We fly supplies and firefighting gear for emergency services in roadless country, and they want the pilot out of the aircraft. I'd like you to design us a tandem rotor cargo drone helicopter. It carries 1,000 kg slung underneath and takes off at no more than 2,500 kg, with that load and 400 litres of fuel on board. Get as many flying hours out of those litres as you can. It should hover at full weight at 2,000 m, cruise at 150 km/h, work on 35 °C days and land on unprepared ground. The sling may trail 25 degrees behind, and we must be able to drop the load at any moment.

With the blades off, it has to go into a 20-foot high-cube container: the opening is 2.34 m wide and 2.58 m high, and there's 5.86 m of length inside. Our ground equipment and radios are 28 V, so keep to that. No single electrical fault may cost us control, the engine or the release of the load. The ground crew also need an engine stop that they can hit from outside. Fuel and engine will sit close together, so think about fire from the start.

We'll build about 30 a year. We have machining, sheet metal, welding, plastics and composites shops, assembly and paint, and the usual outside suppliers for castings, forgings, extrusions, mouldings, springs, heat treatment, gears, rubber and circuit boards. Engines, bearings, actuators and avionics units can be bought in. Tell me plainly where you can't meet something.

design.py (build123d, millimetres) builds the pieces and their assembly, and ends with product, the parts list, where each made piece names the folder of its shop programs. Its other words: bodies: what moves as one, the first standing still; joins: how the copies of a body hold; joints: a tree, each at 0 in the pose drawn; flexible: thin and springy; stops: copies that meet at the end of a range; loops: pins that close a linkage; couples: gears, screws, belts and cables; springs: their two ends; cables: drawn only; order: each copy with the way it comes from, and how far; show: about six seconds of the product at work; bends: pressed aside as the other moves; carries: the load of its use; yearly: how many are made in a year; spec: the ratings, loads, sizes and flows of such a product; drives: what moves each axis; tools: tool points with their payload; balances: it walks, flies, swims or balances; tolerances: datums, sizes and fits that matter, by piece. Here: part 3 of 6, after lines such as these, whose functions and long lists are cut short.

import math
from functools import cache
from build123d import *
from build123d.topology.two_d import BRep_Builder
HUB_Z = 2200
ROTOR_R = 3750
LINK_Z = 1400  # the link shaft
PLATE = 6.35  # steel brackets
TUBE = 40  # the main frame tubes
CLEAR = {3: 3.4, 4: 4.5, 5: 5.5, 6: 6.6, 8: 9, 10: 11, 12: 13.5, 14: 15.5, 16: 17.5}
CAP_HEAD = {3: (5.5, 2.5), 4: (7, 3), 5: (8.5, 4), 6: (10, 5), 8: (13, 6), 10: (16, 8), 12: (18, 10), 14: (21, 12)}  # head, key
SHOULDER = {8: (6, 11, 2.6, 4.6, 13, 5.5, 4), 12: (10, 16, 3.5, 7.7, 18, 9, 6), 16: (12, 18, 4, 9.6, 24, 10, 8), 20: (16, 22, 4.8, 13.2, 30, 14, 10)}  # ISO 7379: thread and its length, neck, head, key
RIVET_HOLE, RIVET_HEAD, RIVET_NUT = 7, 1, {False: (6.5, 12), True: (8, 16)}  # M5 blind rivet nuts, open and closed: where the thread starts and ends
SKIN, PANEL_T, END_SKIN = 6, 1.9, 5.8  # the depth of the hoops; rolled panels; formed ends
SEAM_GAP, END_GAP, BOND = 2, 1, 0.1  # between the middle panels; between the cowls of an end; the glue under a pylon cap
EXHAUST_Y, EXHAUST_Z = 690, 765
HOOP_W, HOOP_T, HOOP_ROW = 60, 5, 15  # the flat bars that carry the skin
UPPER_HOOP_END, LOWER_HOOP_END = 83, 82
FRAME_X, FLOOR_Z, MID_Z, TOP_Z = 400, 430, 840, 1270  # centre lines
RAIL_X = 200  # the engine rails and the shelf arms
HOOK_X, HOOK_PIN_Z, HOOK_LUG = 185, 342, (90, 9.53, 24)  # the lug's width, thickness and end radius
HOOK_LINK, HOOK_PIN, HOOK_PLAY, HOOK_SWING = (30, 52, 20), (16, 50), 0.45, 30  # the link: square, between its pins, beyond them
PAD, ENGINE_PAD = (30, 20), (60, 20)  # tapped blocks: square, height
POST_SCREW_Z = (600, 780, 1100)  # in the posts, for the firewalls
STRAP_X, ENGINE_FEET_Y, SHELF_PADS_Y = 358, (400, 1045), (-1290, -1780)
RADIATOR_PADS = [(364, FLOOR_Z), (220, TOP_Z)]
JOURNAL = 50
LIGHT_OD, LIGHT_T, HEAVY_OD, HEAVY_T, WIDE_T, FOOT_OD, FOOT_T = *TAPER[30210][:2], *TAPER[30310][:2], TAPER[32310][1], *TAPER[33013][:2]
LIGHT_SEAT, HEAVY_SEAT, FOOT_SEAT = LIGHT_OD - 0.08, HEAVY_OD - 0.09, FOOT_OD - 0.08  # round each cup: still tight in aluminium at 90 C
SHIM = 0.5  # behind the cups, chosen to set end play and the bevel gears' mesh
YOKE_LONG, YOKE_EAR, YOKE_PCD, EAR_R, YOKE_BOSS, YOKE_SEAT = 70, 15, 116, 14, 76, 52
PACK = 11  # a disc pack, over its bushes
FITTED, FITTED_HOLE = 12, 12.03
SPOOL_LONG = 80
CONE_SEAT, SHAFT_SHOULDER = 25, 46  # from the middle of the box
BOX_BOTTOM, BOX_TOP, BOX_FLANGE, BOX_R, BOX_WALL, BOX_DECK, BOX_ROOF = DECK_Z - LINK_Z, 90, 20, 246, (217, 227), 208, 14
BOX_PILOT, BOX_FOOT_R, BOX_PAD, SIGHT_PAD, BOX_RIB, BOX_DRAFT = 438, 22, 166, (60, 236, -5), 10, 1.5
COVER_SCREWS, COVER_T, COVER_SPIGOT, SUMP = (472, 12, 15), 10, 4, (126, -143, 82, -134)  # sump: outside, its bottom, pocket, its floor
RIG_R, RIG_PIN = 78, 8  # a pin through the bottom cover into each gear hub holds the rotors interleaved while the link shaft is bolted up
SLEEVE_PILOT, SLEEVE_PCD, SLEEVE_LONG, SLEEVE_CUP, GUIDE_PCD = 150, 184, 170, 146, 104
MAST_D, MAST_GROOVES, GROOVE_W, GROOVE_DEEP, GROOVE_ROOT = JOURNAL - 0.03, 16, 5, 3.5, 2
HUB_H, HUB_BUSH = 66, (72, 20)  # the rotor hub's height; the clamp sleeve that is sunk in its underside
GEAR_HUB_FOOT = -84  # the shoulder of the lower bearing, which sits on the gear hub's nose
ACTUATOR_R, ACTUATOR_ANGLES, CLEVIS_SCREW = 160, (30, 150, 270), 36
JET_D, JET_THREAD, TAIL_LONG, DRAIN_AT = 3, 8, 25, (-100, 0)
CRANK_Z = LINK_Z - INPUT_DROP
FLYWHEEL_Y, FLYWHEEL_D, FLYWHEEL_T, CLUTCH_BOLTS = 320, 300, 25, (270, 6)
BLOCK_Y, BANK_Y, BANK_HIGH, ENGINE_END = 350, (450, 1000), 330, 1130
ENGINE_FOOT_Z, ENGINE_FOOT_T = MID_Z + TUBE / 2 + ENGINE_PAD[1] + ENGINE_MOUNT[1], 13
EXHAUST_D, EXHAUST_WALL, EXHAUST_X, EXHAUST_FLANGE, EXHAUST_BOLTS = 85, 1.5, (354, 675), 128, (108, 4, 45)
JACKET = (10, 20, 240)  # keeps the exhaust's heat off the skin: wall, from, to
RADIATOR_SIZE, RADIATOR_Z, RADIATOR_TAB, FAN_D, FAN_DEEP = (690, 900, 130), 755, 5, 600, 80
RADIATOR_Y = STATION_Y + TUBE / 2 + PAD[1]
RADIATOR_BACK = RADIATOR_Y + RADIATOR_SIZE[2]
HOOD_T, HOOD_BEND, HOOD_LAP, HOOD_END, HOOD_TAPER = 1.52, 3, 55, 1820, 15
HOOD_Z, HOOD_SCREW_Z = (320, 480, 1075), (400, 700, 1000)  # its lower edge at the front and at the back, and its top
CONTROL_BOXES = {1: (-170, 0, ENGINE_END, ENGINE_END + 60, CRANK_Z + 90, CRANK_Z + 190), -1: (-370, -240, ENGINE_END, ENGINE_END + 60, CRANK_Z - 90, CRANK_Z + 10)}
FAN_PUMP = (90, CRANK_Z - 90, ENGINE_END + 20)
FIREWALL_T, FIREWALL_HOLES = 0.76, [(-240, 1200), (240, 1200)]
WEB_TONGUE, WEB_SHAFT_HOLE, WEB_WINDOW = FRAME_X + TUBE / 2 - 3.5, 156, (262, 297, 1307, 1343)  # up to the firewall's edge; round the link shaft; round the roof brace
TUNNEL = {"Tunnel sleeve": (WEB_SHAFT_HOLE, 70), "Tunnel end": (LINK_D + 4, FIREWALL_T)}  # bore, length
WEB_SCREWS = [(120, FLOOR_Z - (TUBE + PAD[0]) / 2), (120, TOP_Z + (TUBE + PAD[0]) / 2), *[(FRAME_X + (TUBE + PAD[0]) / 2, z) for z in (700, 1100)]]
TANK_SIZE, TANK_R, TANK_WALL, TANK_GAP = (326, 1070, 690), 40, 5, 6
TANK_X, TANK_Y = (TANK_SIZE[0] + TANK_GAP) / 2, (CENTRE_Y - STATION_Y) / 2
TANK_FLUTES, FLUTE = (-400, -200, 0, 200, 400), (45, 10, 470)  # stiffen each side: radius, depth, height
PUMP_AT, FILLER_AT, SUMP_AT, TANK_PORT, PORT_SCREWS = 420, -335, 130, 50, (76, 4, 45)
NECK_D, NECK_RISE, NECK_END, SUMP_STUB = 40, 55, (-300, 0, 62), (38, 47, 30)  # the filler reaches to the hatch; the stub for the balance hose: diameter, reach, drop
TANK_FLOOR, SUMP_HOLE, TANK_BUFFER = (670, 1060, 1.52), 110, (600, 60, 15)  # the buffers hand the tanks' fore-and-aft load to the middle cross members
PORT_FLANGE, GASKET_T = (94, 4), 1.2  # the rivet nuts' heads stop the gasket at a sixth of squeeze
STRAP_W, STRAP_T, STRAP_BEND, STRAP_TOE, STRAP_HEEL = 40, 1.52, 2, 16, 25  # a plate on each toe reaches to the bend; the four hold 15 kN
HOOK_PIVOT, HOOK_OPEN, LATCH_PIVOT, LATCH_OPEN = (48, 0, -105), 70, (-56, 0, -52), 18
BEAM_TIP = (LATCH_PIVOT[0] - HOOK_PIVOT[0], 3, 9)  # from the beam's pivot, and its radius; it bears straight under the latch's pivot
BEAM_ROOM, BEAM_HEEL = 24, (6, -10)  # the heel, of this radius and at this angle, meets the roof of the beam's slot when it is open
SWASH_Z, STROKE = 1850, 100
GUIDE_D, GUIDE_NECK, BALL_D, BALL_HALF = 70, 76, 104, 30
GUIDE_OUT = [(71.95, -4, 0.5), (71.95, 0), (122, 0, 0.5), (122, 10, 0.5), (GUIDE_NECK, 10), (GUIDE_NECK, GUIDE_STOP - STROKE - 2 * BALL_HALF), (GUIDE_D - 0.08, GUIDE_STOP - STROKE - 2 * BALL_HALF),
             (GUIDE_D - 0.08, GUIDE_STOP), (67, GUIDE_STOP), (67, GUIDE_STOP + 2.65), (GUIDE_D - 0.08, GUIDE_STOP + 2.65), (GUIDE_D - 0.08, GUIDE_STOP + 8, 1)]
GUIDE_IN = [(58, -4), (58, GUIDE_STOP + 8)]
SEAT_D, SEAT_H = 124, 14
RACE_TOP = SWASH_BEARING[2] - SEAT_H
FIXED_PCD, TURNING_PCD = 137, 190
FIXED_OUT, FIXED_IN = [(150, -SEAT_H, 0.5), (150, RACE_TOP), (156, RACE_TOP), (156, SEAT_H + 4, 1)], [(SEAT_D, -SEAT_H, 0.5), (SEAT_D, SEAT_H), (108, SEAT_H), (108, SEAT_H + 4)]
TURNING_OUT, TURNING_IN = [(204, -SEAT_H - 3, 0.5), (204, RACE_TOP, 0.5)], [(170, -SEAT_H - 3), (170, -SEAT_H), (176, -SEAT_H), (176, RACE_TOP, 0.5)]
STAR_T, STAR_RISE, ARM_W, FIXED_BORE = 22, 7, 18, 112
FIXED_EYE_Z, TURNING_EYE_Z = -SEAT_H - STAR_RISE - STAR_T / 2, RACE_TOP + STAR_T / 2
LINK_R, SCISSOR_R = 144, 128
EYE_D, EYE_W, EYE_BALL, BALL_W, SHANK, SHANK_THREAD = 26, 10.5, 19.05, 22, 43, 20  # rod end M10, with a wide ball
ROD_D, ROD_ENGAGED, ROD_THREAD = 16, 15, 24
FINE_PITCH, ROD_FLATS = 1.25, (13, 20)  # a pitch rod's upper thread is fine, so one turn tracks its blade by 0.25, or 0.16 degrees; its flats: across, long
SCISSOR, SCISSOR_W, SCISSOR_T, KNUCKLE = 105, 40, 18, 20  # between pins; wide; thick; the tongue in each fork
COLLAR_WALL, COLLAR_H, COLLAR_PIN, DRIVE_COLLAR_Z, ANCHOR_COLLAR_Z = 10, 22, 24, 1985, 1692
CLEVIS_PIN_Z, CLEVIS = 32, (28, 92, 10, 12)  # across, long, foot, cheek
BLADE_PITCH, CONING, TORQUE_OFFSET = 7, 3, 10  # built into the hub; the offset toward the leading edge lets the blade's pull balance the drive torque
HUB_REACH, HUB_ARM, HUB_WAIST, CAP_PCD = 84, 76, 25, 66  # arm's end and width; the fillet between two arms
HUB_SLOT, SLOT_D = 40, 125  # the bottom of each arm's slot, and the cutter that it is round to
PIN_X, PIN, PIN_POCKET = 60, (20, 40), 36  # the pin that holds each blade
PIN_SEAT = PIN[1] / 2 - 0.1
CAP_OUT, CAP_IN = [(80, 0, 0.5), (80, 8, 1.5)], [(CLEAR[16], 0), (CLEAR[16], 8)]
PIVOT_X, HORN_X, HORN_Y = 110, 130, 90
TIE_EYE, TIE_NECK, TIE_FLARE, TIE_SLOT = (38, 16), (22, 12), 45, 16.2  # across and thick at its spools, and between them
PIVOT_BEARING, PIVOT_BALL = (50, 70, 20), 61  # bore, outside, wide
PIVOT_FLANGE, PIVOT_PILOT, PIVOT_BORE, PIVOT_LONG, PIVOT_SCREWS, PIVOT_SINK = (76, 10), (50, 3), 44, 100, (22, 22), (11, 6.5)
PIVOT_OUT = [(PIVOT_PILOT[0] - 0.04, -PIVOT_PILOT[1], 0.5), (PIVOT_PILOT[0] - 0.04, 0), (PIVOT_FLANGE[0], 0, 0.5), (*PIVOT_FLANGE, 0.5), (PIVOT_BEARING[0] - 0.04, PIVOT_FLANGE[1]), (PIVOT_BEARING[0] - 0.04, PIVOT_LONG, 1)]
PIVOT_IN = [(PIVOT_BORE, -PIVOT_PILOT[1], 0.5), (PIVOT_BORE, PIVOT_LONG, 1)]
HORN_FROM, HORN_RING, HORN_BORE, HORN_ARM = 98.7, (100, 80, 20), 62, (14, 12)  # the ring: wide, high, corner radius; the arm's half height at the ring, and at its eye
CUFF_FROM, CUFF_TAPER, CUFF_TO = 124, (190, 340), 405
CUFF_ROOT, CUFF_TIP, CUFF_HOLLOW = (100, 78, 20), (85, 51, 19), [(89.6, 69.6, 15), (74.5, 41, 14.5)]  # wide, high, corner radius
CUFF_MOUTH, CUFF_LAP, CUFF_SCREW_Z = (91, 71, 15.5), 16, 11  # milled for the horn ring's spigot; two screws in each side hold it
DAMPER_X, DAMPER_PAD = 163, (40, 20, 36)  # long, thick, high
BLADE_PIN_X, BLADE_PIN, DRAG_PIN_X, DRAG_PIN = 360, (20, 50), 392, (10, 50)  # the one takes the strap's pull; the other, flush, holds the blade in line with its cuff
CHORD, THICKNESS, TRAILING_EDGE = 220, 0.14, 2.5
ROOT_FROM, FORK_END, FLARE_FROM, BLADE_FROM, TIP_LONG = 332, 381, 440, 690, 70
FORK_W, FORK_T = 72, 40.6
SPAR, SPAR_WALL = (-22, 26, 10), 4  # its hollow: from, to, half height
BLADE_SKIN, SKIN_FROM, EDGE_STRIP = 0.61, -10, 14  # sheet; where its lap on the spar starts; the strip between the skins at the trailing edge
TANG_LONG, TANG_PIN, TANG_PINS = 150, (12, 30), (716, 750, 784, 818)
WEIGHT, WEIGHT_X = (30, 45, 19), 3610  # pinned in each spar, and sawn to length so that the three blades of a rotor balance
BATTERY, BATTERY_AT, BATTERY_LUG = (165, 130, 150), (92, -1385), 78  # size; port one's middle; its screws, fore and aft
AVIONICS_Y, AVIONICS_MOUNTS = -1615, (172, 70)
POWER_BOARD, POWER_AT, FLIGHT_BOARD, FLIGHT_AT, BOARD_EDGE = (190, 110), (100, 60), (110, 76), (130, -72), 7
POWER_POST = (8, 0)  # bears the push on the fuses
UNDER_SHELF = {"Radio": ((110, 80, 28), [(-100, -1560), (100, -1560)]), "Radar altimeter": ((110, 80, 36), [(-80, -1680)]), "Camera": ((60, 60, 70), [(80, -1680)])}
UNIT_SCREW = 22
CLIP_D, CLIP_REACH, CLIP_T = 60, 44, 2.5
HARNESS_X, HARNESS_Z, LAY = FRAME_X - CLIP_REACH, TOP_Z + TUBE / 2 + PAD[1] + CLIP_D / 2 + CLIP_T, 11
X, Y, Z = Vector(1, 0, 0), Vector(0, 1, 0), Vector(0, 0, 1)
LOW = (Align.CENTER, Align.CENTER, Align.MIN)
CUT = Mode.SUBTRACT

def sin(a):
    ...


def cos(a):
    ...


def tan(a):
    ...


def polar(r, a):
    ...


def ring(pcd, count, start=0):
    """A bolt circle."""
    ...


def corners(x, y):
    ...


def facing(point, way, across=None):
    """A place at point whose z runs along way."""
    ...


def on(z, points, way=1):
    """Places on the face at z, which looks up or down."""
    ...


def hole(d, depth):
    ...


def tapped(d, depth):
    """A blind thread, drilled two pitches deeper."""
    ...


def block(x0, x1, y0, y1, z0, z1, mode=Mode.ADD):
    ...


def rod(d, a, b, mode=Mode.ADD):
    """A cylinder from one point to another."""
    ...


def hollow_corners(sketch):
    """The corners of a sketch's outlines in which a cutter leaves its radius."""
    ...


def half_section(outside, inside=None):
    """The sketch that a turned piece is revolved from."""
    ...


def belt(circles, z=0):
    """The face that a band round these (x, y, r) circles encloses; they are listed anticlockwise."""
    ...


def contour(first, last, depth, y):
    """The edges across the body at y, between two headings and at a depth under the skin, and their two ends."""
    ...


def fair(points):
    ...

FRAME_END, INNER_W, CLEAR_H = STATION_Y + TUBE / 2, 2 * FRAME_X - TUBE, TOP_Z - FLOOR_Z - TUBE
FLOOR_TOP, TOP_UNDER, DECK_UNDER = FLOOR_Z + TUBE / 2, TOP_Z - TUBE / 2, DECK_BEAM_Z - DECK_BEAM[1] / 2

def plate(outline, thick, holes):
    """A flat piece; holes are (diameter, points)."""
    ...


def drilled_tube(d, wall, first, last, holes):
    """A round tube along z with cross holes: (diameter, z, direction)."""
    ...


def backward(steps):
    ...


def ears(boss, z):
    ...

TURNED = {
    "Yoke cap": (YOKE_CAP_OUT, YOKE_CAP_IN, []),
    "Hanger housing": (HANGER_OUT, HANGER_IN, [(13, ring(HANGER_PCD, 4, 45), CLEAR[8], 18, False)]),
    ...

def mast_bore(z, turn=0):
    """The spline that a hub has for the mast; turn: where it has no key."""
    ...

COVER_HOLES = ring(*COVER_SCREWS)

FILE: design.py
def cover_outside(stock):
    top, under = BOX_BOTTOM + COVER_SPIGOT + stock, BOX_BOTTOM - COVER_T
    with BuildPart() as cover:
        revolve(half_section([(SUMP[0], SUMP[1], 4), (SUMP[0] + 4, under, 3), (2 * BOX_R - 1, under), (2 * BOX_R - 1 + (top - under) * 0.06, top)]), Axis.Z)
        for angle in (45, 135, 225, 315):
            with Locations(Rot(0, 0, angle)):
                add(Solid.make_loft([Wire.make_polygon([(r, -6, under + 1), (r, -4, z), (r, 4, z), (r, 6, under + 1)]) for r, z in ((50, under - 28), (BOX_R - 33, under - 3))], True))
    return cover.part


@cache
def make_bottom_cover():
    casting, top = cover_outside(0), BOX_BOTTOM + COVER_SPIGOT
    with BuildPart() as cover:
        add(casting)
        with BuildSketch(Plane.XY.offset(BOX_BOTTOM)):
            Circle(BOX_R + 5)
            Circle(BOX_PILOT / 2 - 0.05, mode=CUT)
            Circle(BOX_PILOT / 2 - 9)
            Circle(SUMP[0] / 2, mode=CUT)
        extrude(amount=COVER_SPIGOT, mode=CUT)
        with Locations((0, 0, top)):
            hole(FOOT_SEAT, top - GEAR_HUB_FOOT + FOOT_T + SHIM)
            hole(SUMP[2], top - SUMP[3])
        with Locations(*on(BOX_BOTTOM, COVER_HOLES)):
            hole(CLEAR[8], COVER_T)
        with Locations(*on(BOX_BOTTOM, [DRAIN_AT, (0, RIG_R)])):
            hole(12, COVER_T)
    return cover.part


# ======================================================================== Engine, fuel and hooks
def along_y(d, x, z, y0, y1, mode=Mode.ADD):
    rod(d, (x, y0, z), (x, y1, z), mode)


ENGINE_FEET = [(side * RAIL_X, y) for side in (1, -1) for y in ENGINE_FEET_Y]
OUTLET = facing((EXHAUST_X[0], EXHAUST_Y, EXHAUST_Z), X, Y)


@cache
def make_engine():
    """In the aircraft's own frame."""
    z = CRANK_Z
    with BuildPart() as engine:
        with BuildSketch(Plane.XZ.offset(-BLOCK_Y)):  # crankcase
            with Locations((0, z - 5)):
                RectangleRounded(290, 230, 50)
        extrude(amount=BLOCK_Y - BANK_Y[1] - 80)
        with BuildSketch(Plane.XZ.offset(-BANK_Y[0])):  # sump and plenum
            with Locations((0, z - 170)):
                RectangleRounded(270, 180, 30)
            with Locations((0, z + 205)):
                RectangleRounded(190, 220, 60)
        extrude(amount=BANK_Y[0] - BANK_Y[1])
        for side in (1, -1):
            with Locations(Pos(0, 0, z) * Rot(0, 45 * side, 0)):
                block(-70, 70, *BANK_Y, 60, BANK_HIGH - 90)
                block(-95, 95, *BANK_Y, BANK_HIGH - 90, BANK_HIGH)
                block(-65, 65, BANK_Y[0] + 15, BANK_Y[1] - 15, BANK_HIGH, BANK_HIGH + 45)
            for k in range(4):  # headers and their collector
                y = BANK_Y[0] + 80 + 130 * k
                rod(42, (side * 250, y, z + 150), (side * 312, y, z + 55))
            along_y(72, side * 315, z + 50, BANK_Y[0] + 30, BANK_Y[1] - 30)
        along_y(150, 298, z - 50, EXHAUST_Y - 45, EXHAUST_Y + 45)  # turbine, compressor, downpipe and outlet
        along_y(130, 298, z - 50, EXHAUST_Y + 40, EXHAUST_Y + 170)
        rod(96, (285, EXHAUST_Y, z - 60), (285, EXHAUST_Y, EXHAUST_Z - 50))
        for d, x, mode in ((EXHAUST_D + 4, 285, Mode.ADD), (EXHAUST_FLANGE, EXHAUST_X[0] - 16, Mode.ADD), (EXHAUST_D - 2 * EXHAUST_WALL, 290, CUT)):
            rod(d, (x, EXHAUST_Y, EXHAUST_Z), OUTLET.position, mode)
        with Locations(*[OUTLET * place for place in on(0, ring(*EXHAUST_BOLTS))]):
            hole(8, 16)
        along_y(140, -70, z + 150, BANK_Y[1] - 10, ENGINE_END)  # starter-generator and coolant pump
        along_y(110, 85, z + 130, BANK_Y[1] - 10, ENGINE_END)
        along_y(130, -305, z - 40, BANK_Y[1] - 10, ENGINE_END)  # the second starter-generator, and its bracket
        block(-260, -130, BANK_Y[1] - 10, BANK_Y[1] + 8, z - 60, z - 20)
        for box in CONTROL_BOXES.values():
            block(*box)
        along_y(70, *FAN_PUMP[:2], BANK_Y[1] + 70, FAN_PUMP[2])
        along_y(90, 305, z - 50, EXHAUST_Y + 160, BANK_Y[1])  # intake and air filter
        along_y(140, 305, z - 40, BANK_Y[1] - 10, ENGINE_END + 60)
        for x, y in ENGINE_FEET:
            block(x / 2, x * 1.17, y - 35, y + 35, ENGINE_FOOT_Z, ENGINE_FOOT_Z + ENGINE_FOOT_T)
        with Locations(*on(ENGINE_FOOT_Z + ENGINE_FOOT_T, ENGINE_FEET)):
            hole(CLEAR[12], ENGINE_FOOT_T)
        along_y(70, 0, z, BLOCK_Y, ENGINE_END, CUT)
    return engine.part


@cache
def make_crank():
    """z runs aft from the face of the flywheel; the damper is at its far end."""
    nose = BANK_Y[1] + 80 - FLYWHEEL_Y + 0.1
    with BuildPart() as crank:
        revolve(half_section([(FLYWHEEL_D, 0, 2), (FLYWHEEL_D, FLYWHEEL_T), (90, FLYWHEEL_T), (90, BLOCK_Y - FLYWHEEL_Y - 0.1), (69.9, BLOCK_Y - FLYWHEEL_Y - 0.1), (69.9, nose), (150, nose), (150, nose + 30, 2)]), Axis.Z)
        with Locations(*on(0, ring(*CLUTCH_BOLTS), -1)):
            hole(10, FLYWHEEL_T)
    return crank.part


CLUTCH_LONG = FLYWHEEL_Y - (SHAFT_SHOULDER + YOKE_LONG + 2 * PACK + SPOOL_LONG)


@cache
def make_clutch():
    """z runs forward from the flywheel; its output has two ears, as the yokes have."""
    with BuildPart() as clutch:
        revolve(half_section([(FLYWHEEL_D - 4, 0), (FLYWHEEL_D - 4, 10), (240, 10), (240, 57, 8), (YOKE_BOSS, 57), (YOKE_BOSS, CLUTCH_LONG - YOKE_EAR)]), Axis.Z)
        extrude(ears(YOKE_BOSS + 2, CLUTCH_LONG - YOKE_EAR), YOKE_EAR, Z)
        with Locations(*on(CLUTCH_LONG, ring(YOKE_PCD, 2))):
            hole(FITTED_HOLE, YOKE_EAR)
        with Locations(*on(10, ring(*CLUTCH_BOLTS))):
            hole(CLEAR[10], 10)
    return clutch.part


@cache
def make_mount_part(sizes, part):
    """The foot, the rubber or the top of a bonded mount."""
    d, high, steel, thread, stud = sizes
    bush = [(1.56 * thread, high - thread - 3), (1.56 * thread, high - steel)]
    outline = {"foot": [(thread, -stud, 0.8), (thread, 0), (d - 0.6, 0), (d - 0.6, steel)], "rubber": [(d, steel), (d, high - steel)], "top": [*bush, (d - 0.6, high - steel), (d - 0.6, high)]}
    with BuildPart() as piece:
        revolve(half_section(outline[part]), Axis.Z)
        with Locations((0, 0, high)):
            hole(*((1.56 * thread, thread + 3) if part == "rubber" else (thread, thread + 2)))
    return piece.part


@cache
def make_exhaust():
    return drilled_tube(EXHAUST_D, EXHAUST_WALL, 0, EXHAUST_X[1] - EXHAUST_X[0], [])


@cache
def make_exhaust_jacket():
    return drilled_tube(EXHAUST_D + 2 * JACKET[0], *JACKET, [])


@cache
def make_exhaust_flange():
    with BuildSketch() as outline:
        Circle(EXHAUST_FLANGE / 2)
    return plate(outline.sketch, PLATE, [(EXHAUST_D + 0.3, [(0, 0)]), (CLEAR[8], ring(*EXHAUST_BOLTS))])


RADIATOR_SCREWS = [facing((side * x, RADIATOR_Y + RADIATOR_TAB, z), Y) for x, z in RADIATOR_PADS for side in (1, -1)]
HOOD_SCREWS = [facing((side * RADIATOR_SIZE[0] / 2, RADIATOR_BACK - HOOD_LAP / 2, z), X * side) for side in (1, -1) for z in HOOD_SCREW_Z]


@cache
def make_radiator():
    """In the aircraft's own frame."""
    wide, high, _ = RADIATOR_SIZE
    with BuildPart() as cooler:
        block(-wide / 2, wide / 2, RADIATOR_Y, RADIATOR_BACK, RADIATOR_Z - high / 2, RADIATOR_Z + high / 2)
        for x, _, z in (place.position for place in RADIATOR_SCREWS):
            block(x - math.copysign(30, x), x + math.copysign(14, x), RADIATOR_Y, RADIATOR_Y + RADIATOR_TAB, z - 75, z + 15)
        with Locations(*RADIATOR_SCREWS):
            hole(CLEAR[8], RADIATOR_TAB)
        with Locations(*HOOD_SCREWS):
            hole(6, 10)
        with Locations(facing((0, RADIATOR_BACK, RADIATOR_Z), Y)):
            Cylinder(FAN_D / 2, FAN_DEEP, align=LOW)
            Cylinder(FAN_D / 2 - 4, FAN_DEEP, align=LOW, mode=CUT)
            Cylinder(70, FAN_DEEP + 110, align=LOW)
            for angle in range(0, 180, 20):
                with Locations(Rot(0, 0, angle) * Pos(0, 0, FAN_DEEP - 4)):
                    Box(FAN_D - 4, 8, 4)
    return cooler.part


HOOD_HALF = [(RADIATOR_SIZE[0] / 2, RADIATOR_BACK - HOOD_LAP), (RADIATOR_SIZE[0] / 2, RADIATOR_BACK + 5), (RADIATOR_SIZE[0] / 2 - (HOOD_END - RADIATOR_BACK - 5) * tan(HOOD_TAPER), HOOD_END)]
HOOD_LINE = [(-x, y) for x, y in HOOD_HALF] + HOOD_HALF[::-1]
HOOD_SLOPE = [(RADIATOR_BACK + 15, HOOD_Z[0]), (HOOD_END - 15, HOOD_Z[1])]  # its lower edge follows the tail's underside


@cache
def make_hood():
    with BuildPart() as hood:
        extrude(Pos(0, 0, HOOD_Z[0]) * bent_section(HOOD_LINE, [HOOD_BEND] * 4, HOOD_T), HOOD_Z[2] - HOOD_Z[0], Z)
        with BuildSketch(Plane.YZ):
            Polygon(HOOD_SLOPE[0], (HOOD_END + 10, HOOD_Z[0]), (HOOD_END + 10, HOOD_Z[1]), HOOD_SLOPE[1], align=None)
        extrude(amount=FRAME_X, both=True, mode=CUT)
        with Locations(*[place * Pos(0, 0, HOOD_T) for place in HOOD_SCREWS]):
            hole(CLEAR[6], HOOD_T)
    return hood.part


@cache
def make_hood_lid():
    half = [(HOOD_HALF[0][0] + HOOD_T, RADIATOR_BACK + 0.5)] + [(x + HOOD_T, y + HOOD_T) for x, y in HOOD_HALF[1:]]
    with BuildSketch() as outline:
        Polygon(*half, *[(-x, y) for x, y in half[::-1]], align=None)
    return plate(outline.sketch, HOOD_T, [])


FIREWALL_SCREWS = [(side * FRAME_X, z) for side in (1, -1) for z in POST_SCREW_Z]


@cache
def make_firewall():
    with BuildSketch() as outline:
        with Locations((0, (FLOOR_Z + TOP_Z) / 2)):
            RectangleRounded(2 * FRAME_X + TUBE - 8, CLEAR_H - 8, 8)
    return plate(outline.sketch, FIREWALL_T, [(CLEAR[5], FIREWALL_SCREWS), (25, FIREWALL_HOLES)])


@cache
def make_web():
    """The port web; the starboard one is the same turned over."""
    (low, (keel, bilge)), (high, (side, crest)) = contour(0, UPPER_HOOP_END - 1, PANEL_T + 1, 0), contour(UPPER_HOOP_END - 1, 180, SKIN + HOOP_T + 1, 0)
    half = Face(Wire(low + high + [Edge.make_line(*ends) for ends in ((bilge, side), (crest, keel))]))
    with BuildSketch() as outline:
        add(half.rotate(Axis.X, -90))
        with Locations((0, FLOOR_Z), (0, TOP_Z)):
            RectangleRounded(2 * FRAME_X + TUBE + 3, TUBE + 3, 2, mode=CUT)
        with Locations((0, (FLOOR_Z + TOP_Z) / 2)):
            Rectangle(2 * WEB_TONGUE, TOP_Z - FLOOR_Z, mode=CUT)
        x0, x1, z0, z1 = WEB_WINDOW
        with Locations(((x0 + x1) / 2, (z0 + z1) / 2)):
            RectangleRounded(x1 - x0, z1 - z0, 2, mode=CUT)
    return plate(outline.sketch, FIREWALL_T, [(CLEAR[8], WEB_SCREWS), (WEB_SHAFT_HOLE, [(0, LINK_Z)]), (CLIP_D + 8, [(HARNESS_X, HARNESS_Z)])])


@cache
def make_grommet(d, bore, panel):
    """It is pushed in with its smaller, bevelled lip first."""
    with BuildPart() as grommet:
        revolve(half_section([(d + 2, -3, 1.5), (d + 2, 0), (d, 0), (d, panel), (d + 6, panel), (d + 6, panel + 2.2, 0.8)], [(bore, -3, 0.4), (bore, panel + 2.2, 0.4)]), Axis.Z)
    return grommet.part


@cache
def make_ferrule(d, bore):
    """A flanged steel sleeve, welded into a firewall; what runs through it is packed round."""
    with BuildPart() as ferrule:
        revolve(half_section([(d - 0.2, -3), (d - 0.2, FIREWALL_T), (d + 6, FIREWALL_T), (d + 6, FIREWALL_T + 2.2)], [(bore, -3, 0.4), (bore, FIREWALL_T + 2.2, 0.4)]), Axis.Z)
    return ferrule.part


@cache
def make_tunnel(name):
    """Half of the tunnel's sleeve or of its end; x looks outboard."""
    (bore, long), d = TUNNEL[name], WEB_SHAFT_HOLE + 2 * FIREWALL_T
    whole = drilled_tube(d, (d - bore) / 2, 0, long, [])
    with BuildPart() as half:
        add(whole)
        split(bisect_by=Plane.YZ.offset(BOND))
    return half.part


def tank_body(inset):
    """The tank's outside, or its inside; it stands on z = 0."""
    (wide, long, high), (r, deep, tall) = TANK_SIZE, FLUTE
    with BuildPart() as body:
        with Locations((0, 0, high / 2)):
            Box(wide - 2 * inset, long - 2 * inset, high - 2 * inset)
        fillet(body.edges(), TANK_R - inset)
        for side in (1, -1):
            with Locations(*[(side * (wide / 2 + r - deep), y, high / 2) for y in TANK_FLUTES]):
                Cylinder(r + inset, tall, rotation=(0, 0, 90 - 90 * side), mode=CUT)
                with Locations((0, 0, tall / 2), (0, 0, -tall / 2)):
                    Sphere(r + inset, rotation=(0, 0, 90 - 90 * side), mode=CUT)
    return body.part


TANK_PORTS = [*on(TANK_SIZE[2], [(0, PUMP_AT), (0, FILLER_AT)]), *on(0, [(0, SUMP_AT)], -1)]
TANK_Z = FLOOR_TOP + BOND + TANK_FLOOR[2]


@cache
def make_tank():
    outside, inside = tank_body(0), tank_body(TANK_WALL)
    with BuildPart() as tank:
        add(outside)
        add(inside, mode=CUT)
        with Locations(*TANK_PORTS):
            hole(TANK_PORT, TANK_WALL + 1)
            with Locations(*ring(*PORT_SCREWS)):
                hole(RIVET_HOLE, TANK_WALL + 1)
    return tank.part


@cache
def make_tank_fitting(reach, high, body=58):
    """A flanged unit that reaches into a tank."""
    d, thick = PORT_FLANGE
    with BuildPart() as unit:
        revolve(half_section([(TANK_PORT - 1, -reach, 2), (TANK_PORT - 1, 0), (d, 0), (d, thick), (body, thick), (body, high, 2)]), Axis.Z)
        with Locations(*on(thick, ring(*PORT_SCREWS))):
            hole(CLEAR[5], thick)
    return unit.part

@cache
def make_filler():
    flange, elbow, end = make_tank_fitting(8, NECK_RISE + NECK_D / 2 + 3, NECK_D + 6), Z * NECK_RISE, Vector(NECK_END)
    with BuildPart() as filler:
        add(flange)
        rod(NECK_D, elbow, end)
        rod(60, end, end + (end - elbow).normalized() * 18)  # cap
        rod(12, elbow, elbow - Y * 40)  # vent
    return filler.part


@cache
def make_sump():
    (d, reach, drop), flange = SUMP_STUB, make_tank_fitting(TANK_WALL + RIVET_HEAD, 2 * SUMP_STUB[2])
    with BuildPart() as sump:
        add(flange)
        rod(d, Z * drop, (reach, 0, drop))
        rod(14, Z * 2 * drop, Z * (2 * drop + 18))  # drain valve
    return sump.part


@cache
def make_tank_floor():
    with BuildSketch() as outline:
        RectangleRounded(*TANK_FLOOR[:2], 20)
    return plate(outline.sketch, TANK_FLOOR[2], [(SUMP_HOLE, [(TANK_X, SUMP_AT), (-TANK_X, SUMP_AT)])])


@cache
def make_tank_buffer():
    with BuildSketch() as outline:
        RectangleRounded(*TANK_BUFFER[:2], 10)
    return plate(outline.sketch, TANK_BUFFER[2], [])


@cache
def make_tank_gasket():
    with BuildSketch() as outline:
        Circle(PORT_FLANGE[0] / 2)
    return plate(outline.sketch, GASKET_T, [(TANK_PORT, [(0, 0)]), (10.4, ring(*PORT_SCREWS))])


def bent_section(points, radii, thick):
    """The face of a bent sheet. points follow one side of it, and the metal lies to their left; radii are inside radii."""
    points, edges, ends = [Vector(*p) for p in points], [], []
    runs = [(b - a).normalized() for a, b in zip(points, points[1:])]
    for offset in (0, thick):
        here = points[0] + Z.cross(runs[0]) * offset
        ends.append([here])
        for corner, a, b, r in zip(points[1:], runs, runs[1:], radii):
            hand = math.copysign(1, a.cross(b).Z)
            r += thick * (hand > 0)
            centre = corner - a * r * tan(a.get_angle(b) / 2) + Z.cross(a) * r * hand
            arc = [centre - Z.cross(way) * (r * hand - offset) for way in (a, (a + b).normalized(), b)]
            edges += [Edge.make_line(here, arc[0]), Edge.make_three_point_arc(*arc)]
            here = arc[2]
        ends[-1].append(points[-1] + Z.cross(runs[-1]) * offset)
        edges.append(Edge.make_line(here, ends[-1][1]))
    return Face(Wire(edges + [Edge.make_line(p, q) for p, q in zip(*ends)]))


def hat(half, high, toe):
    """The inner side of a hat section that stands on y = 0."""
    return [(-toe, 0), (-half, 0), (-half, high), (half, high), (half, 0), (toe, 0)]


STRAP_LINE = hat(TANK_X + TANK_SIZE[0] / 2, TANK_Z + TANK_SIZE[2] - FLOOR_TOP - PAD[1], STRAP_X + STRAP_TOE)
STRAP_RADII = (STRAP_BEND, TANK_R, TANK_R, STRAP_BEND)


@cache
def make_strap():
    with BuildPart() as strap:
        extrude(bent_section(STRAP_LINE, STRAP_RADII, STRAP_T), STRAP_W / 2, Z, both=True)
        for side in (1, -1):
            along_y(CLEAR[8], side * STRAP_X, 0, 0, STRAP_T, CUT)
    return strap.part


@cache
def make_strap_plate():
    with BuildSketch() as outline:
        with Locations(((STRAP_TOE - STRAP_HEEL) / 2, 0)):
            RectangleRounded(STRAP_TOE + STRAP_HEEL, STRAP_W, 3)
    return plate(outline.sketch, PLATE, [(CLEAR[8], [(0, 0)])])


@cache
def make_hook():
    """The origin is its pin in the cross link."""
    (x, _, z), (latch_x, _, latch_z), fork = HOOK_PIVOT, LATCH_PIVOT, HOOK_LINK[0] / 2 + HOOK_PLAY
    with BuildPart() as hook:
        with BuildSketch(Plane.XZ):
            add(belt([(0, 0, 22), (-62, -40, 18), (-62, -50, 18), (x, -50, 18), (x, -40, 18)]))
            with Locations((x, (z - 50) / 2)):
                SlotCenterToCenter(-z - 50, 36, rotation=90)
            with Locations((-64, -84)):
                RectangleRounded(30, 68, 6)
        extrude(amount=20, both=True)
        along_y(40, 0, 0, -fork - HOOK_LUG[1], fork + HOOK_LUG[1])
        block(-90, 90, -fork, fork, -27, 30, CUT)
        block(x - 30, x + 30, -8.1, 8.1, z - 30, z + BEAM_ROOM, CUT)
        block(-90, latch_x + 16, -8.1, 8.1, z - 30, latch_z + 14, CUT)
        along_y(HOOK_PIN[0] + 0.2, 0, 0, -HOOK_PIN[1], HOOK_PIN[1], CUT)
        along_y(14, x, z, -20, 20)
        along_y(10, latch_x, latch_z, -20, 20)
        along_y(40, -20, -47, 20, 70)  # motor
    return hook.part


@cache
def make_hook_beam():
    r, angle = BEAM_HEEL
    with BuildPart() as beam:
        with BuildSketch(Plane.XZ):
            for end in (BEAM_TIP, (*polar((BEAM_ROOM - r) / sin(HOOK_OPEN + angle), angle), r)):
                add(belt([(0, 0, 17), end]))
            Circle(7.05, mode=CUT)
        extrude(amount=8, both=True)
    return beam.part


@cache
def make_hook_latch():
    seat = HOOK_PIVOT[2] + BEAM_TIP[1] - BEAM_TIP[2] - LATCH_PIVOT[2]
    with BuildPart() as latch:
        with BuildSketch(Plane.XZ):
            Polygon((0, 0), (-19, 0), (-19, seat - 10), (5, seat - 10), (5, seat), (-10, seat), (-10, -25), align=None)
            Circle(11)
            Circle(5.05, mode=CUT)
        extrude(amount=8, both=True)
    return latch.part


# ======================================================================== Swashplate
TURNED.update({
    "Swash guide": (GUIDE_OUT, GUIDE_IN, [(10, ring(GUIDE_PCD, 4, 45), CLEAR[6], 10, False)]),
    "Turning ring": (TURNING_OUT, TURNING_IN, [(RACE_TOP, ring(TURNING_PCD, 6, 30), 6, RACE_TOP + SEAT_H + 3, False)]),
    "Mast cap": (CAP_OUT, CAP_IN, [(8, ring(CAP_PCD, 3), CLEAR[6], 8, False)]),
})


@cache
def make_fixed_ring():
    with BuildPart() as piece:
        revolve(half_section(FIXED_OUT, FIXED_IN), Axis.Z)
        with Locations(*on(-SEAT_H, ring(FIXED_PCD, 6, 30), -1)):
            tapped(6, 14)
    return piece.part


@cache
def make_swash_ball():
    with BuildPart() as ball:
        Sphere(BALL_D / 2 - 0.03)
        Box(BALL_D, BALL_D, 2 * BALL_HALF, mode=Mode.INTERSECT)
        Cylinder(GUIDE_D / 2, 2 * BALL_HALF, mode=CUT)
    return ball.part


@cache
def make_ball_seat():
    with BuildPart() as seat:
        revolve(half_section([(SEAT_D - 0.05, 0), (SEAT_D - 0.05, SEAT_H, 0.5)]), Axis.Z)
        Sphere(BALL_D / 2, mode=CUT)
    return seat.part


def star_arms(radius):
    """Angle and radius of each ball that a star carries: three links and a scissor."""
    return [(0, radius), (120, radius), (240, radius), (60, SCISSOR_R)]


def star(radius, outside, bore, z, pcd):
    with BuildPart() as piece:
        with BuildSketch(Plane.XY.offset(z - STAR_T / 2)):
            Circle(outside / 2)
            for angle, r in star_arms(radius):
                with Locations(Rot(0, 0, angle) * Pos(r + 12, BALL_W / 2)):
                    RectangleRounded(r - 40, ARM_W, 3, align=(Align.MAX, Align.MIN))
            fillet([v for v in vertices() if abs(math.hypot(v.X, v.Y) - outside / 2) < 0.01 and abs(v.Y) > 1], 7)
            Circle(bore / 2, mode=CUT)
        extrude(amount=STAR_T)
        if z < 0:
            revolve(half_section([(outside, z), (outside, -SEAT_H)], [(bore, z), (bore, -SEAT_H)]), Axis.Z)
        with Locations(*on(z + STAR_T, ring(pcd, 6, 30))):
            hole(CLEAR[6], 2 * STAR_T)
        for angle, r in star_arms(radius):
            with Locations(Rot(0, 0, angle) * facing((r, BALL_W / 2, z), -Y)):
                hole(10, ARM_W)
    return piece.part


@cache
def make_fixed_star():
    return star(ACTUATOR_R, FIXED_OUT[-1][0], FIXED_BORE, FIXED_EYE_Z, FIXED_PCD)


@cache
def make_turning_star():
    return star(LINK_R, TURNING_OUT[0][0], TURNING_IN[0][0], TURNING_EYE_Z, TURNING_PCD)


@cache
def make_circlip():
    with BuildPart() as clip:  # DIN 471, 70 x 2.5
        revolve(half_section([(80, 0), (80, 2.5)], [(67, 0), (67, 2.5)]), Axis.Z)
        block(0, 50, -3, 3, 0, 2.5, CUT)
    return clip.part


def eye():
    """The eye of a rod end round the origin, still solid, with its axis along y."""
    rod(EYE_D, -Y * EYE_W / 2, Y * EYE_W / 2)


@cache
def make_rod_end():
    with BuildPart() as end:
        eye()
        rod(15, -Z * SHANK, -Z * 11.5)
        with BuildSketch(Plane.XY.offset(-SHANK)):
            RegularPolygon(8.5, 6, major_radius=False)
        extrude(amount=6.5)
        rod(10, -Z * SHANK, -Z * (SHANK - SHANK_THREAD), CUT)
        Sphere(EYE_BALL / 2 + 0.03, rotation=(90, 0, 0), mode=CUT)
    return end.part


@cache
def make_eye_ball():
    with BuildPart() as ball:
        Sphere(EYE_BALL / 2)
        Cylinder(6, BALL_W)
        Cylinder(5.01, BALL_W, mode=CUT)
    return ball.part


def stud(shoulder, tip):
    """The turned steps of an M10 stud with its relief."""
    return [(7.8, shoulder), (7.8, shoulder + 3), (10, shoulder + 4), (10, tip, 1)]


HORN = Vector(HORN_X, HORN_Y, 0)
ARM = {hand: Pos(PIN_X, hand * TORQUE_OFFSET) * Rot(0, -CONING, 0) * Rot(hand * BLADE_PITCH, 0, 0) * Pos(-PIN_X, 0) for hand in (1, -1)}  # the first arm of each hub
HORN_AT = (ARM[1] * Pos(HORN)).position
LINK_LEAD = math.degrees(math.atan2(HORN_AT.Y, HORN_AT.X))
PITCH_LINK = (HORN_AT + Z * (HUB_Z - SWASH_Z - TURNING_EYE_Z) - Vector(*polar(LINK_R, LINK_LEAD))).length
ROD_HALF = round(PITCH_LINK / 2 - SHANK + ROD_ENGAGED)
ROD_END = [(ROD_D, ROD_HALF - ROD_THREAD - 2, 2), *stud(ROD_HALF - ROD_THREAD - 2, ROD_HALF)]
ROD_OUT = backward(ROD_END) + ROD_END


@cache
def make_pitch_rod():
    with BuildPart() as link:
        revolve(half_section(ROD_OUT), Axis.Z)
        for way in (-1, 1):
            block(way * ROD_FLATS[0] / 2, way * ROD_D, -ROD_D, ROD_D, -ROD_FLATS[1] / 2, ROD_FLATS[1] / 2, CUT)
    return link.part


ARM_OUT = [(28, -11, 1), (28, 11, 1), (14, 11), (14, SCISSOR - SHANK - 11, 1), *stud(SCISSOR - SHANK - 11, SCISSOR - SHANK + ROD_ENGAGED)]


@cache
def make_scissor_arm():
    with BuildPart() as arm:
        revolve(half_section(ARM_OUT), Axis.Z)
        for way in (-1, 1):
            block(-20, 20, way * (KNUCKLE / 2 - 0.05), way * 20, -12, 12, CUT)
        rod(8.03, -Y * KNUCKLE, Y * KNUCKLE, CUT)
    return arm.part


@cache
def make_scissor_link():
    with BuildPart() as link:
        with BuildSketch(Plane.XY.offset(-SCISSOR_W / 2)):
            with Locations((SCISSOR / 2, 0)):
                SlotCenterToCenter(SCISSOR, SCISSOR_T)
        extrude(amount=SCISSOR_W)
        with Locations(*on(SCISSOR_W / 2, [(0, 0), (SCISSOR, 0)])):
            hole(8.03, SCISSOR_W / 2)
            hole(6, SCISSOR_W)
        with BuildSketch(Plane.XZ):
            with Locations((0, 0), (SCISSOR, 0)):
                RectangleRounded(46, KNUCKLE, 4.5)
            with Locations((SCISSOR / 2, 0)):
                RectangleRounded(SCISSOR - 66, KNUCKLE, 4.5)
        extrude(amount=SCISSOR_T, both=True, mode=CUT)
    return link.part


@cache
def make_shoulder_screw(d, long):
    thread, tip, neck, neck_d, head, high, key = SHOULDER[d]
    with BuildPart() as screw:
        revolve(half_section([(thread, -tip, thread / 10), (thread, -neck), (neck_d, -neck), (neck_d, 0), (d - 0.01, 0, 0.3), (d - 0.01, long), (head, long), (head, long + high, 0.6)]), Axis.Z)
        with BuildSketch(Plane.XY.offset(long + high)):
            RegularPolygon(key / 2, 6, major_radius=False)
        extrude(amount=-0.6 * high, mode=CUT)
    return screw.part


@cache
def make_collar(bore):
    """A slit collar: the scissor hangs on its tongue at +x, and a screw draws it shut at -x."""
    r, pin = bore / 2 + COLLAR_WALL, bore / 2 + COLLAR_PIN
    with BuildPart() as collar:
        with BuildSketch(Plane.XY.offset(-COLLAR_H / 2)) as outline:
            Circle(r)
            RectangleRounded(pin + 10, KNUCKLE - 0.1, 2, align=(Align.MIN, Align.CENTER))
            RectangleRounded(r + 20, 26, 2, align=(Align.MAX, Align.CENTER))
            fillet(hollow_corners(outline), 6)
            Circle(bore / 2, mode=CUT)
            Rectangle(r + 21, 2, align=(Align.MAX, Align.CENTER), mode=CUT)
        extrude(amount=COLLAR_H)
        rod(8.03, (pin, -KNUCKLE, 0), (pin, KNUCKLE, 0), CUT)
        rod(8, (-r - 10, 0, 0), (-r - 10, -13, 0), CUT)
        rod(CLEAR[8], (-r - 10, 0, 0), (-r - 10, 13, 0), CUT)
    return collar.part


@cache
def make_clevis():
    across, long, foot, cheek = CLEVIS
    with BuildPart() as clevis:
        with BuildSketch(Plane.XZ):
            Rectangle(across, CLEVIS_PIN_Z, align=(Align.CENTER, Align.MIN))
            with Locations((0, CLEVIS_PIN_Z)):
                Circle(across / 2)
        extrude(amount=BALL_W / 2 + cheek, both=True)
        block(-across, across, -BALL_W / 2, BALL_W / 2, foot, 2 * CLEVIS_PIN_Z, CUT)
        with BuildSketch():
            RectangleRounded(across, long, 6)
            with Locations((0, -CLEVIS_SCREW), (0, CLEVIS_SCREW)):
                Circle(CLEAR[8] / 2, mode=CUT)
        extrude(amount=foot)
        rod(10.2, (0, 0, CLEVIS_PIN_Z), (0, -long, CLEVIS_PIN_Z), CUT)
        rod(10, (0, 0, CLEVIS_PIN_Z), (0, long, CLEVIS_PIN_Z), CUT)
    return clevis.part


ACTUATOR_LONG = SWASH_Z + FIXED_EYE_Z - (LINK_Z + BOX_TOP + CLEVIS_PIN_Z)  # between its eyes at mid stroke
NUT_AT, ACTUATOR_PLUG = 122, (11, 82, 182)  # its ball nut at mid stroke; its two connectors


@cache
def make_actuator():
    """Lower eye, transfer gears, ball-screw cylinder, and beside it the motor with its drive."""
    with BuildPart() as case:
        eye()
        block(-9, 9, -EYE_W / 2, EYE_W / 2, 8, 24)
        with BuildSketch(Plane.XY.offset(22)):
            with Locations((0, 26)):
                RectangleRounded(48, 104, 6)
        extrude(amount=36)
        with BuildSketch(Plane.XY.offset(58)):
            RectangleRounded(44, 44, 6)
            with Locations((0, 52)):
                Circle(20)
        extrude(amount=107)
        with BuildSketch(Plane.XY.offset(165)):
            with Locations((0, 0), (0, 52)):
                RectangleRounded(44, 44, 6)
        extrude(amount=28)
        for side in (1, -1):
            along_y(14, side * ACTUATOR_PLUG[0], ACTUATOR_PLUG[2], 70, ACTUATOR_PLUG[1])
        rod(30, Z * (NUT_AT - 10 - STROKE / 2), Z * (NUT_AT + 10 + STROKE / 2), CUT)
        rod(20, Z * NUT_AT, Z * 200, CUT)
        Sphere(EYE_BALL / 2 + 0.03, rotation=(90, 0, 0), mode=CUT)
    return case.part


@cache
def make_actuator_rod():
    shoulder = ACTUATOR_LONG - SHANK - 8
    with BuildPart() as piston:
        revolve(half_section([(29.9, NUT_AT - 10), (29.9, NUT_AT + 10), (19.9, NUT_AT + 10), (19.9, shoulder, 1), (10, shoulder), (10, shoulder + 8 + ROD_ENGAGED, 1)]), Axis.Z)
    return piston.part


# ======================================================================== Rotor head
ARM_TURNS = [Rot(0, 0, 120 * k) for k in range(3)]


def hub_outline(hand):
    """Three arms, whose ends are faced afterwards."""
    with BuildSketch(Plane.XY.offset(-HUB_H / 2)) as outline:
        with Locations(*[turn * Pos(0, hand * TORQUE_OFFSET) for turn in ARM_TURNS]):
            Rectangle(HUB_REACH + 3, HUB_ARM, align=(Align.MIN, Align.CENTER))
        fillet(hollow_corners(outline), HUB_WAIST)
    return outline.sketch


@cache
def make_hub(hand):
    with BuildPart() as hub:
        extrude(hub_outline(hand), HUB_H)
        for turn in ARM_TURNS:
            with Locations(turn * ARM[hand]):
                block(HUB_REACH, HUB_REACH + 10, -50, 50, -HUB_H, HUB_H, CUT)
                rod(SLOT_D, (HUB_SLOT + SLOT_D / 2, 0, -TIE_SLOT / 2), (HUB_SLOT + SLOT_D / 2, 0, TIE_SLOT / 2), CUT)
                for way in (1, -1):
                    rod(PIN_POCKET, (PIN_X, 0, way * PIN_SEAT), (PIN_X, 0, way * HUB_H), CUT)
                rod(PIN[0] + 0.03, (PIN_X, 0, -HUB_H), (PIN_X, 0, HUB_H), CUT)
                rod(PIVOT_PILOT[0], X * HUB_REACH, X * (HUB_REACH - PIVOT_PILOT[1] - 0.5), CUT)
                with Locations(*[facing((HUB_REACH, y, z), X) for y, z in corners(*PIVOT_SCREWS)]):
                    tapped(6, 14.5)
        extrude(mast_bore(-HUB_H / 2, 90 + 90 * hand), HUB_H, mode=CUT)
        revolve(half_section([(HUB_BUSH[0] + 2, -HUB_H / 2), (HUB_BUSH[0], 1 - HUB_H / 2), (HUB_BUSH[0], HUB_BUSH[1] + 0.5 - HUB_H / 2)]), Axis.Z, mode=CUT)
        with Locations(*on(HUB_H / 2, ring(CAP_PCD, 3))):
            tapped(6, 12)
    return hub.part


@cache
def make_hub_bush():
    """A keyless clamp sleeve; its sunk screws draw it together, so that it grips mast and hub."""
    d, long = HUB_BUSH
    with BuildPart() as bush:
        revolve(half_section([(d, 0, 0.5), (d, long, 1)], [(MAST_D, 0, 0.5), (MAST_D, long, 0.5)]), Axis.Z)
        with BuildSketch():
            with PolarLocations((d + JOURNAL) / 4, 6, 30):
                Circle(CAP_HEAD[5][0] / 2 + 0.25)
                Circle(CAP_HEAD[5][0] / 2 - 0.25, mode=CUT)
                RegularPolygon(CAP_HEAD[5][1] / 2, 6, major_radius=False)
        extrude(amount=3, mode=CUT)
    return bush.part


@cache
def make_pivot_sleeve():
    with BuildPart() as sleeve:
        revolve(half_section(PIVOT_OUT, PIVOT_IN), Axis.Z)
        with Locations(*on(PIVOT_FLANGE[1], corners(*PIVOT_SCREWS))):
            hole(*PIVOT_SINK)
            hole(CLEAR[6], PIVOT_FLANGE[1])
    return sleeve.part


@cache
def make_pivot_ring(outer):
    """One ring of the spherical plain bearing, about its centre."""
    bore, outside, wide = PIVOT_BEARING
    with BuildPart() as race:
        if outer:
            revolve(half_section([(outside, -wide / 2, 0.6), (outside, wide / 2, 0.6)]), Axis.Z)
            Sphere(PIVOT_BALL / 2 + 0.03, mode=CUT)
        else:
            Sphere(PIVOT_BALL / 2)
            Box(outside, outside, wide, mode=Mode.INTERSECT)
            Cylinder(bore / 2, wide, mode=CUT)
    return race.part


def eased(points):
    """An outline that is the same above and below the x axis; it passes from each (x, half width) to the next in an S of two arcs."""
    edges = []
    for side in (1, -1):
        for (x0, a), (x1, b) in zip(points, points[1:]):
            p, q = Vector(x0, side * a), Vector(x1, side * b)
            edges += [Edge.make_line(p, q)] if a == b else [Edge.make_tangent_arc(p, X, (p + q) / 2), Edge.make_tangent_arc(q, -X, (p + q) / 2)]
    return Face(Wire(edges + [Edge.make_line((x, -h), (x, h)) for x, h in (points[0], points[-1])]))


@cache
def make_tie():
    """The tension-torsion strap, with a spool at each pin."""
    (eye_d, thick), neck, pins = TIE_EYE, TIE_NECK[0] / 2, [(PIN_X, 0), (BLADE_PIN_X, 0)]
    with BuildPart() as strap:
        with BuildSketch():
            add(eased([(PIN_X, eye_d / 2), (PIN_X + TIE_FLARE, neck), (BLADE_PIN_X - TIE_FLARE, neck), (BLADE_PIN_X, eye_d / 2)]))
            with Locations(*pins):
                Circle(eye_d / 2)
        extrude(amount=TIE_NECK[1] / 2, both=True)
        with Locations(*pins):
            Cylinder(eye_d / 2 - 1, thick)
            Cylinder((PIN[0] + 0.03) / 2, thick, mode=CUT)
    return strap.part


@cache
def make_damper():
    """Its back lies on y = 0, and its face, with a lead-in at each end, looks toward -y."""
    with BuildPart() as pad:
        Box(*DAMPER_PAD, align=(Align.CENTER, Align.MAX, Align.CENTER))
        chamfer(pad.edges().filter_by(Axis.Z).group_by(Axis.Y)[0], 2)
    return pad.part


# Heights of the horn ring, from its inner face: the face for the pitch link's ball, the bearing's shoulder, the cuff's seat
HORN_T, HORN_SHOULDER, HORN_LONG = (x - HORN_FROM for x in (HORN_X - BALL_W / 2, PIVOT_X + PIVOT_BEARING[2] / 2, CUFF_FROM))
HORN_SEAT, HORN_SPIGOT, HORN_THREAD = PIVOT_BEARING[1] - 0.04, (CUFF_MOUTH[0] - 0.1, CUFF_MOUTH[1] - 0.1, CUFF_MOUTH[2]), 10
HORN_HOLES = [facing((x, y, HORN_LONG + CUFF_LAP / 2), X * x) for x, y in corners(HORN_SPIGOT[0] / 2, CUFF_SCREW_Z)]
CUFF_SCREWS = [facing((CUFF_FROM + CUFF_LAP / 2, y, z), Y * y) for y, z in corners(CUFF_ROOT[0] / 2, CUFF_SCREW_Z)]


@cache
def make_horn():
    """The ring that closes the cuff's root; z runs out along the blade, and its arm along x."""
    with BuildPart() as horn:
        with BuildSketch() as outline:
            RectangleRounded(*HORN_RING)
            add(belt([(HORN_Y, 0, HORN_ARM[1]), (HORN_BORE / 2, 0, HORN_ARM[0])]))
            fillet(hollow_corners(outline), 6)
        extrude(amount=HORN_T)
        with BuildSketch():
            RectangleRounded(*HORN_RING)
        extrude(amount=HORN_LONG)
        with BuildSketch(Plane.XY.offset(HORN_LONG)):
            RectangleRounded(*HORN_SPIGOT)
        extrude(amount=CUFF_LAP)
        chamfer(horn.edges().group_by(Axis.Z)[-1], 0.8)
        with Locations(*on(0, [(0, 0)], -1)):
            CounterSinkHole(HORN_SEAT / 2, HORN_SEAT / 2 + 0.8, HORN_SHOULDER, 90)
            hole(HORN_BORE, HORN_LONG + CUFF_LAP)
        with Locations((HORN_Y, 0, HORN_T)):
            hole(10, HORN_T)
        with Locations(*HORN_HOLES):
            tapped(5, HORN_THREAD)
    return horn.part


def rounded_section(x, wide, high, corner):
    with BuildSketch(Plane.YZ.offset(x)) as section:
        RectangleRounded(wide, high, corner)
    return section.sketch.face()


def cuff_body(root, tip, start=CUFF_FROM):
    """The cuff's outside or its hollow: even at root and tip, and faired from the one to the other."""
    first, last = CUFF_TAPER
    sections = [rounded_section(first + (last - first) * k / 8, *[a + (b - a) * (1 - cos(22.5 * k)) / 2 for a, b in zip(root, tip)]) for k in range(9)]
    with BuildPart() as body:
        loft(sections)
        extrude(sections[0], first - start, -X)
        extrude(sections[-1], CUFF_TO - last, X)
    return body.part


BLADE_HOLES = [(BLADE_PIN[0] + 0.03, BLADE_PIN_X), (DRAG_PIN[0], DRAG_PIN_X)]


@cache
def make_cuff():
    outside, inside, mouth = cuff_body(CUFF_ROOT, CUFF_TIP), cuff_body(*CUFF_HOLLOW), rounded_section(CUFF_FROM, *CUFF_MOUTH)
    with BuildPart() as cuff:
        add(outside)
        add(inside, mode=CUT)
        extrude(mouth, CUFF_LAP + 0.5, X, mode=CUT)
        with Locations(*CUFF_SCREWS):
            hole(CLEAR[5], 10)
        for d, x in BLADE_HOLES:
            with Locations((x, 0, CUFF_TIP[1] / 2)):
                hole(d, CUFF_TIP[1])
    return cuff.part


def nose_half(u):
    """Half the thickness of NACA 0014 at a share of the chord."""
    return CHORD * 5 * THICKNESS * (0.2969 * math.sqrt(u) - 0.126 * u - 0.3516 * u ** 2 + 0.2843 * u ** 3 - 0.1036 * u ** 4) + TRAILING_EDGE / 2 * u


# Behind its crest the section is one arc, so that the skins can be rolled
CREST_U, TAIL_RUN = 0.25 - SKIN_FROM / CHORD, 0.75 * CHORD + SKIN_FROM
CREST = nose_half(CREST_U)
TAIL_R = (TAIL_RUN ** 2 / (CREST - TRAILING_EDGE / 2) + CREST - TRAILING_EDGE / 2) / 2
SKIN_WIDE, BLADE_END = TAIL_R * math.asin(TAIL_RUN / TAIL_R), ROTOR_R - TIP_LONG


def airfoil(u):
    """y and half thickness at a share of the chord, with the pitch axis at a quarter."""
    y = CHORD * (0.25 - u)
    return y, nose_half(u) if u < CREST_U else CREST - TAIL_R + math.sqrt(TAIL_R ** 2 - (y - SKIN_FROM) ** 2)


def tail_arc(first, last, depth, side=1):
    """An arc at a depth under the upper or lower side, between two distances behind the crest."""
    at = lambda s: (BLADE_FROM, SKIN_FROM - (TAIL_R - depth) * math.sin(s / TAIL_R), side * (CREST - TAIL_R + (TAIL_R - depth) * math.cos(s / TAIL_R)))
    return Edge.make_three_point_arc(at(first), at((first + last) / 2), at(last))


def between(a, b):
    """The face between two arcs."""
    return Face(Wire([a, b, Edge.make_line(a @ 0, b @ 0), Edge.make_line(a @ 1, b @ 1)]))


def blade_side(x, flare=1, thin=1, count=18):
    """Points along the upper side of a section, from the leading edge. flare runs from 0 at the fork to 1 on the blade."""
    points = []
    for k in range(count + 1):
        a = 180 * k / count
        y, z = airfoil((1 - cos(a)) / 2)
        b = a * 0.94
        reach = (abs(cos(b) / (FORK_W / 2)) ** 2.8 + abs(sin(b) / (FORK_T / 2 + 0.7)) ** 2.8) ** (-1 / 2.8)
        points.append(Vector(x, y * flare + reach * cos(b) * (1 - flare), (z * flare + reach * sin(b) * (1 - flare)) * thin))
    return points


def blade_section(x, flare=1, thin=1):
    upper = blade_side(x, flare, thin)
    lower = [Vector(p.X, p.Y, -p.Z) for p in upper]
    return Wire([fair(lower[:0:-1] + upper), Edge.make_line(upper[-1], lower[-1])])


def spar_section():
    """The nose of the airfoil as a chain of arcs, with a rebate for each skin."""
    upper = [Vector(BLADE_FROM, *airfoil((CREST_U - 0.001) * (k / 9) ** 2.8)) for k in range(10)]
    points = [Vector(p.X, p.Y, -p.Z) for p in upper[:0:-1]] + upper
    nose = [Edge.make_three_point_arc(*points[k:k + 3]) for k in range(0, len(points) - 2, 2)]
    laps = [tail_arc(-0.2, SKIN_FROM - SPAR[0] + SPAR_WALL, BLADE_SKIN + BOND, side) for side in (-1, 1)]
    return Face(Wire([*nose, *laps, *[Edge.make_line(points[k], laps[k] @ 0) for k in (0, -1)], Edge.make_line(laps[0] @ 1, laps[1] @ 1)]))


def edge_section():
    return between(*[tail_arc(SKIN_WIDE - EDGE_STRIP, SKIN_WIDE, BLADE_SKIN + BOND, side) for side in (1, -1)])


@cache
def make_blade_spar():
    with BuildPart() as spar:
        extrude(spar_section(), BLADE_END - BLADE_FROM, X)
        block(BLADE_FROM, ROTOR_R, SPAR[0], SPAR[1], -SPAR[2], SPAR[2], CUT)
        with Locations(*on(20, [(x, 0) for x in (*TANG_PINS, WEIGHT_X)])):
            hole(TANG_PIN[0], 40)
    return spar.part


@cache
def make_blade_skin():
    with BuildPart() as skin:
        extrude(between(*[tail_arc(0, SKIN_WIDE, depth) for depth in (0, BLADE_SKIN)]), BLADE_END - BLADE_FROM, X)
    return skin.part


def core_section():
    """From the back of the spar to the edge strip, under the skins' glue."""
    return between(*[tail_arc(SKIN_FROM - SPAR[0] + SPAR_WALL + BOND, SKIN_WIDE - EDGE_STRIP - BOND, BLADE_SKIN + BOND, side) for side in (1, -1)])


@cache
def make_blade_core():
    with BuildPart() as core:
        extrude(core_section(), BLADE_END - BLADE_FROM, X)
    return core.part


@cache
def make_balance_weight():
    with BuildPart() as weight:
        with Locations((0, sum(SPAR[:2]) / 2)):
            Box(*WEIGHT)
        Cylinder(TANG_PIN[0] / 2, WEIGHT[2], mode=CUT)
    return weight.part


@cache
def make_edge_strip():
    with BuildPart() as strip:
        extrude(edge_section(), BLADE_END - BLADE_FROM, X)
    return strip.part


def root_body():
    """The root's outside: the fork, and the flare from it into the airfoil."""
    flare = [blade_section(FLARE_FROM + (BLADE_FROM - FLARE_FROM) * k / 12, (1 - cos(15 * k)) / 2) for k in range(13)]
    return [Solid.extrude(Face(flare[0]), X * (ROOT_FROM - FLARE_FROM)), Solid.make_loft(flare)]


@cache
def make_blade_root():
    body = root_body()
    with BuildPart() as root:
        add(body)
        for way in (-1, 1):
            block(ROOT_FROM, BLADE_FROM, -FORK_W, FORK_W, way * FORK_T / 2, way * FORK_T, CUT)
        block(ROOT_FROM, FORK_END, -FORK_W, FORK_W, -TIE_SLOT / 2, TIE_SLOT / 2, CUT)
        block(BLADE_FROM, BLADE_FROM + TANG_LONG, SPAR[0] + 0.1, SPAR[1] - 0.1, 0.1 - SPAR[2], SPAR[2] - 0.1)
        with Locations(*on(SPAR[2], [(BLADE_FROM + 2.55, y) for y in SPAR[:2]])):  # reliefs, so that the blade seats on the shoulder
            hole(5, 2 * SPAR[2])
        for d, x in BLADE_HOLES + [(TANG_PIN[0], x) for x in TANG_PINS]:
            with Locations((x, 0, FORK_T)):
                hole(d, 2 * FORK_T)
    return root.part


@cache
def make_blade_tip():
    cap = Solid.make_loft([blade_section(BLADE_END + TIP_LONG * sin(a) / sin(66), thin=cos(a)) for a in (0, 22, 44, 66)])
    with BuildPart() as tip:
        add(cap)
        block(BLADE_END - 50, BLADE_END, SPAR[0] + 0.2, SPAR[1] - 0.2, 0.2 - SPAR[2], SPAR[2] - 0.2)
    return tip.part


# ======================================================================== Electrics
CLINCH = {4: (5.4, 7.9, 2), 6: (8.7, 11, 4)}  # shank, body, height
SHELF_SCREWS = [(side * RAIL_X, y) for side in (1, -1) for y in SHELF_PADS_Y]
BATTERY_SCREWS = [(side * BATTERY_AT[0], BATTERY_AT[1] + way * BATTERY_LUG) for side in (1, -1) for way in (1, -1)]
MOUNT_SPOTS = [(x, AVIONICS_Y + y) for x, y in corners(*AVIONICS_MOUNTS)]
UNIT_SCREWS = {name: [(x + side * UNIT_SCREW, y) for x, y in spots for side in (1, -1)] for name, (_, spots) in UNDER_SHELF.items()}
SHELF_HOLES = [(CLEAR[8], SHELF_SCREWS), (CLINCH[6][0], BATTERY_SCREWS + MOUNT_SPOTS), (CLEAR[4], sum(UNIT_SCREWS.values(), []))]
BOARDS = [("Power board", POWER_BOARD, side * POWER_AT[0], POWER_AT[1]) for side in (1, -1)] + [("Flight computer", FLIGHT_BOARD, k * FLIGHT_AT[0], FLIGHT_AT[1]) for k in (1, 0, -1)]


def board_holes(size):
    return corners(size[0] / 2 - BOARD_EDGE, size[1] / 2 - BOARD_EDGE) + [POWER_POST] * (size == POWER_BOARD)


STANDOFF_SPOTS = [(x + u, y + v) for _, size, x, y in BOARDS for u, v in board_holes(size)]
TRAY_HOLES = [(CLEAR[6], corners(*AVIONICS_MOUNTS)), (7.1, STANDOFF_SPOTS)]


def channel(half, lip):
    """The inner side of a channel whose web lies on y = 0, with its flanges down."""
    return [(-half, -lip), (-half, 0), (half, 0), (half, -lip)]
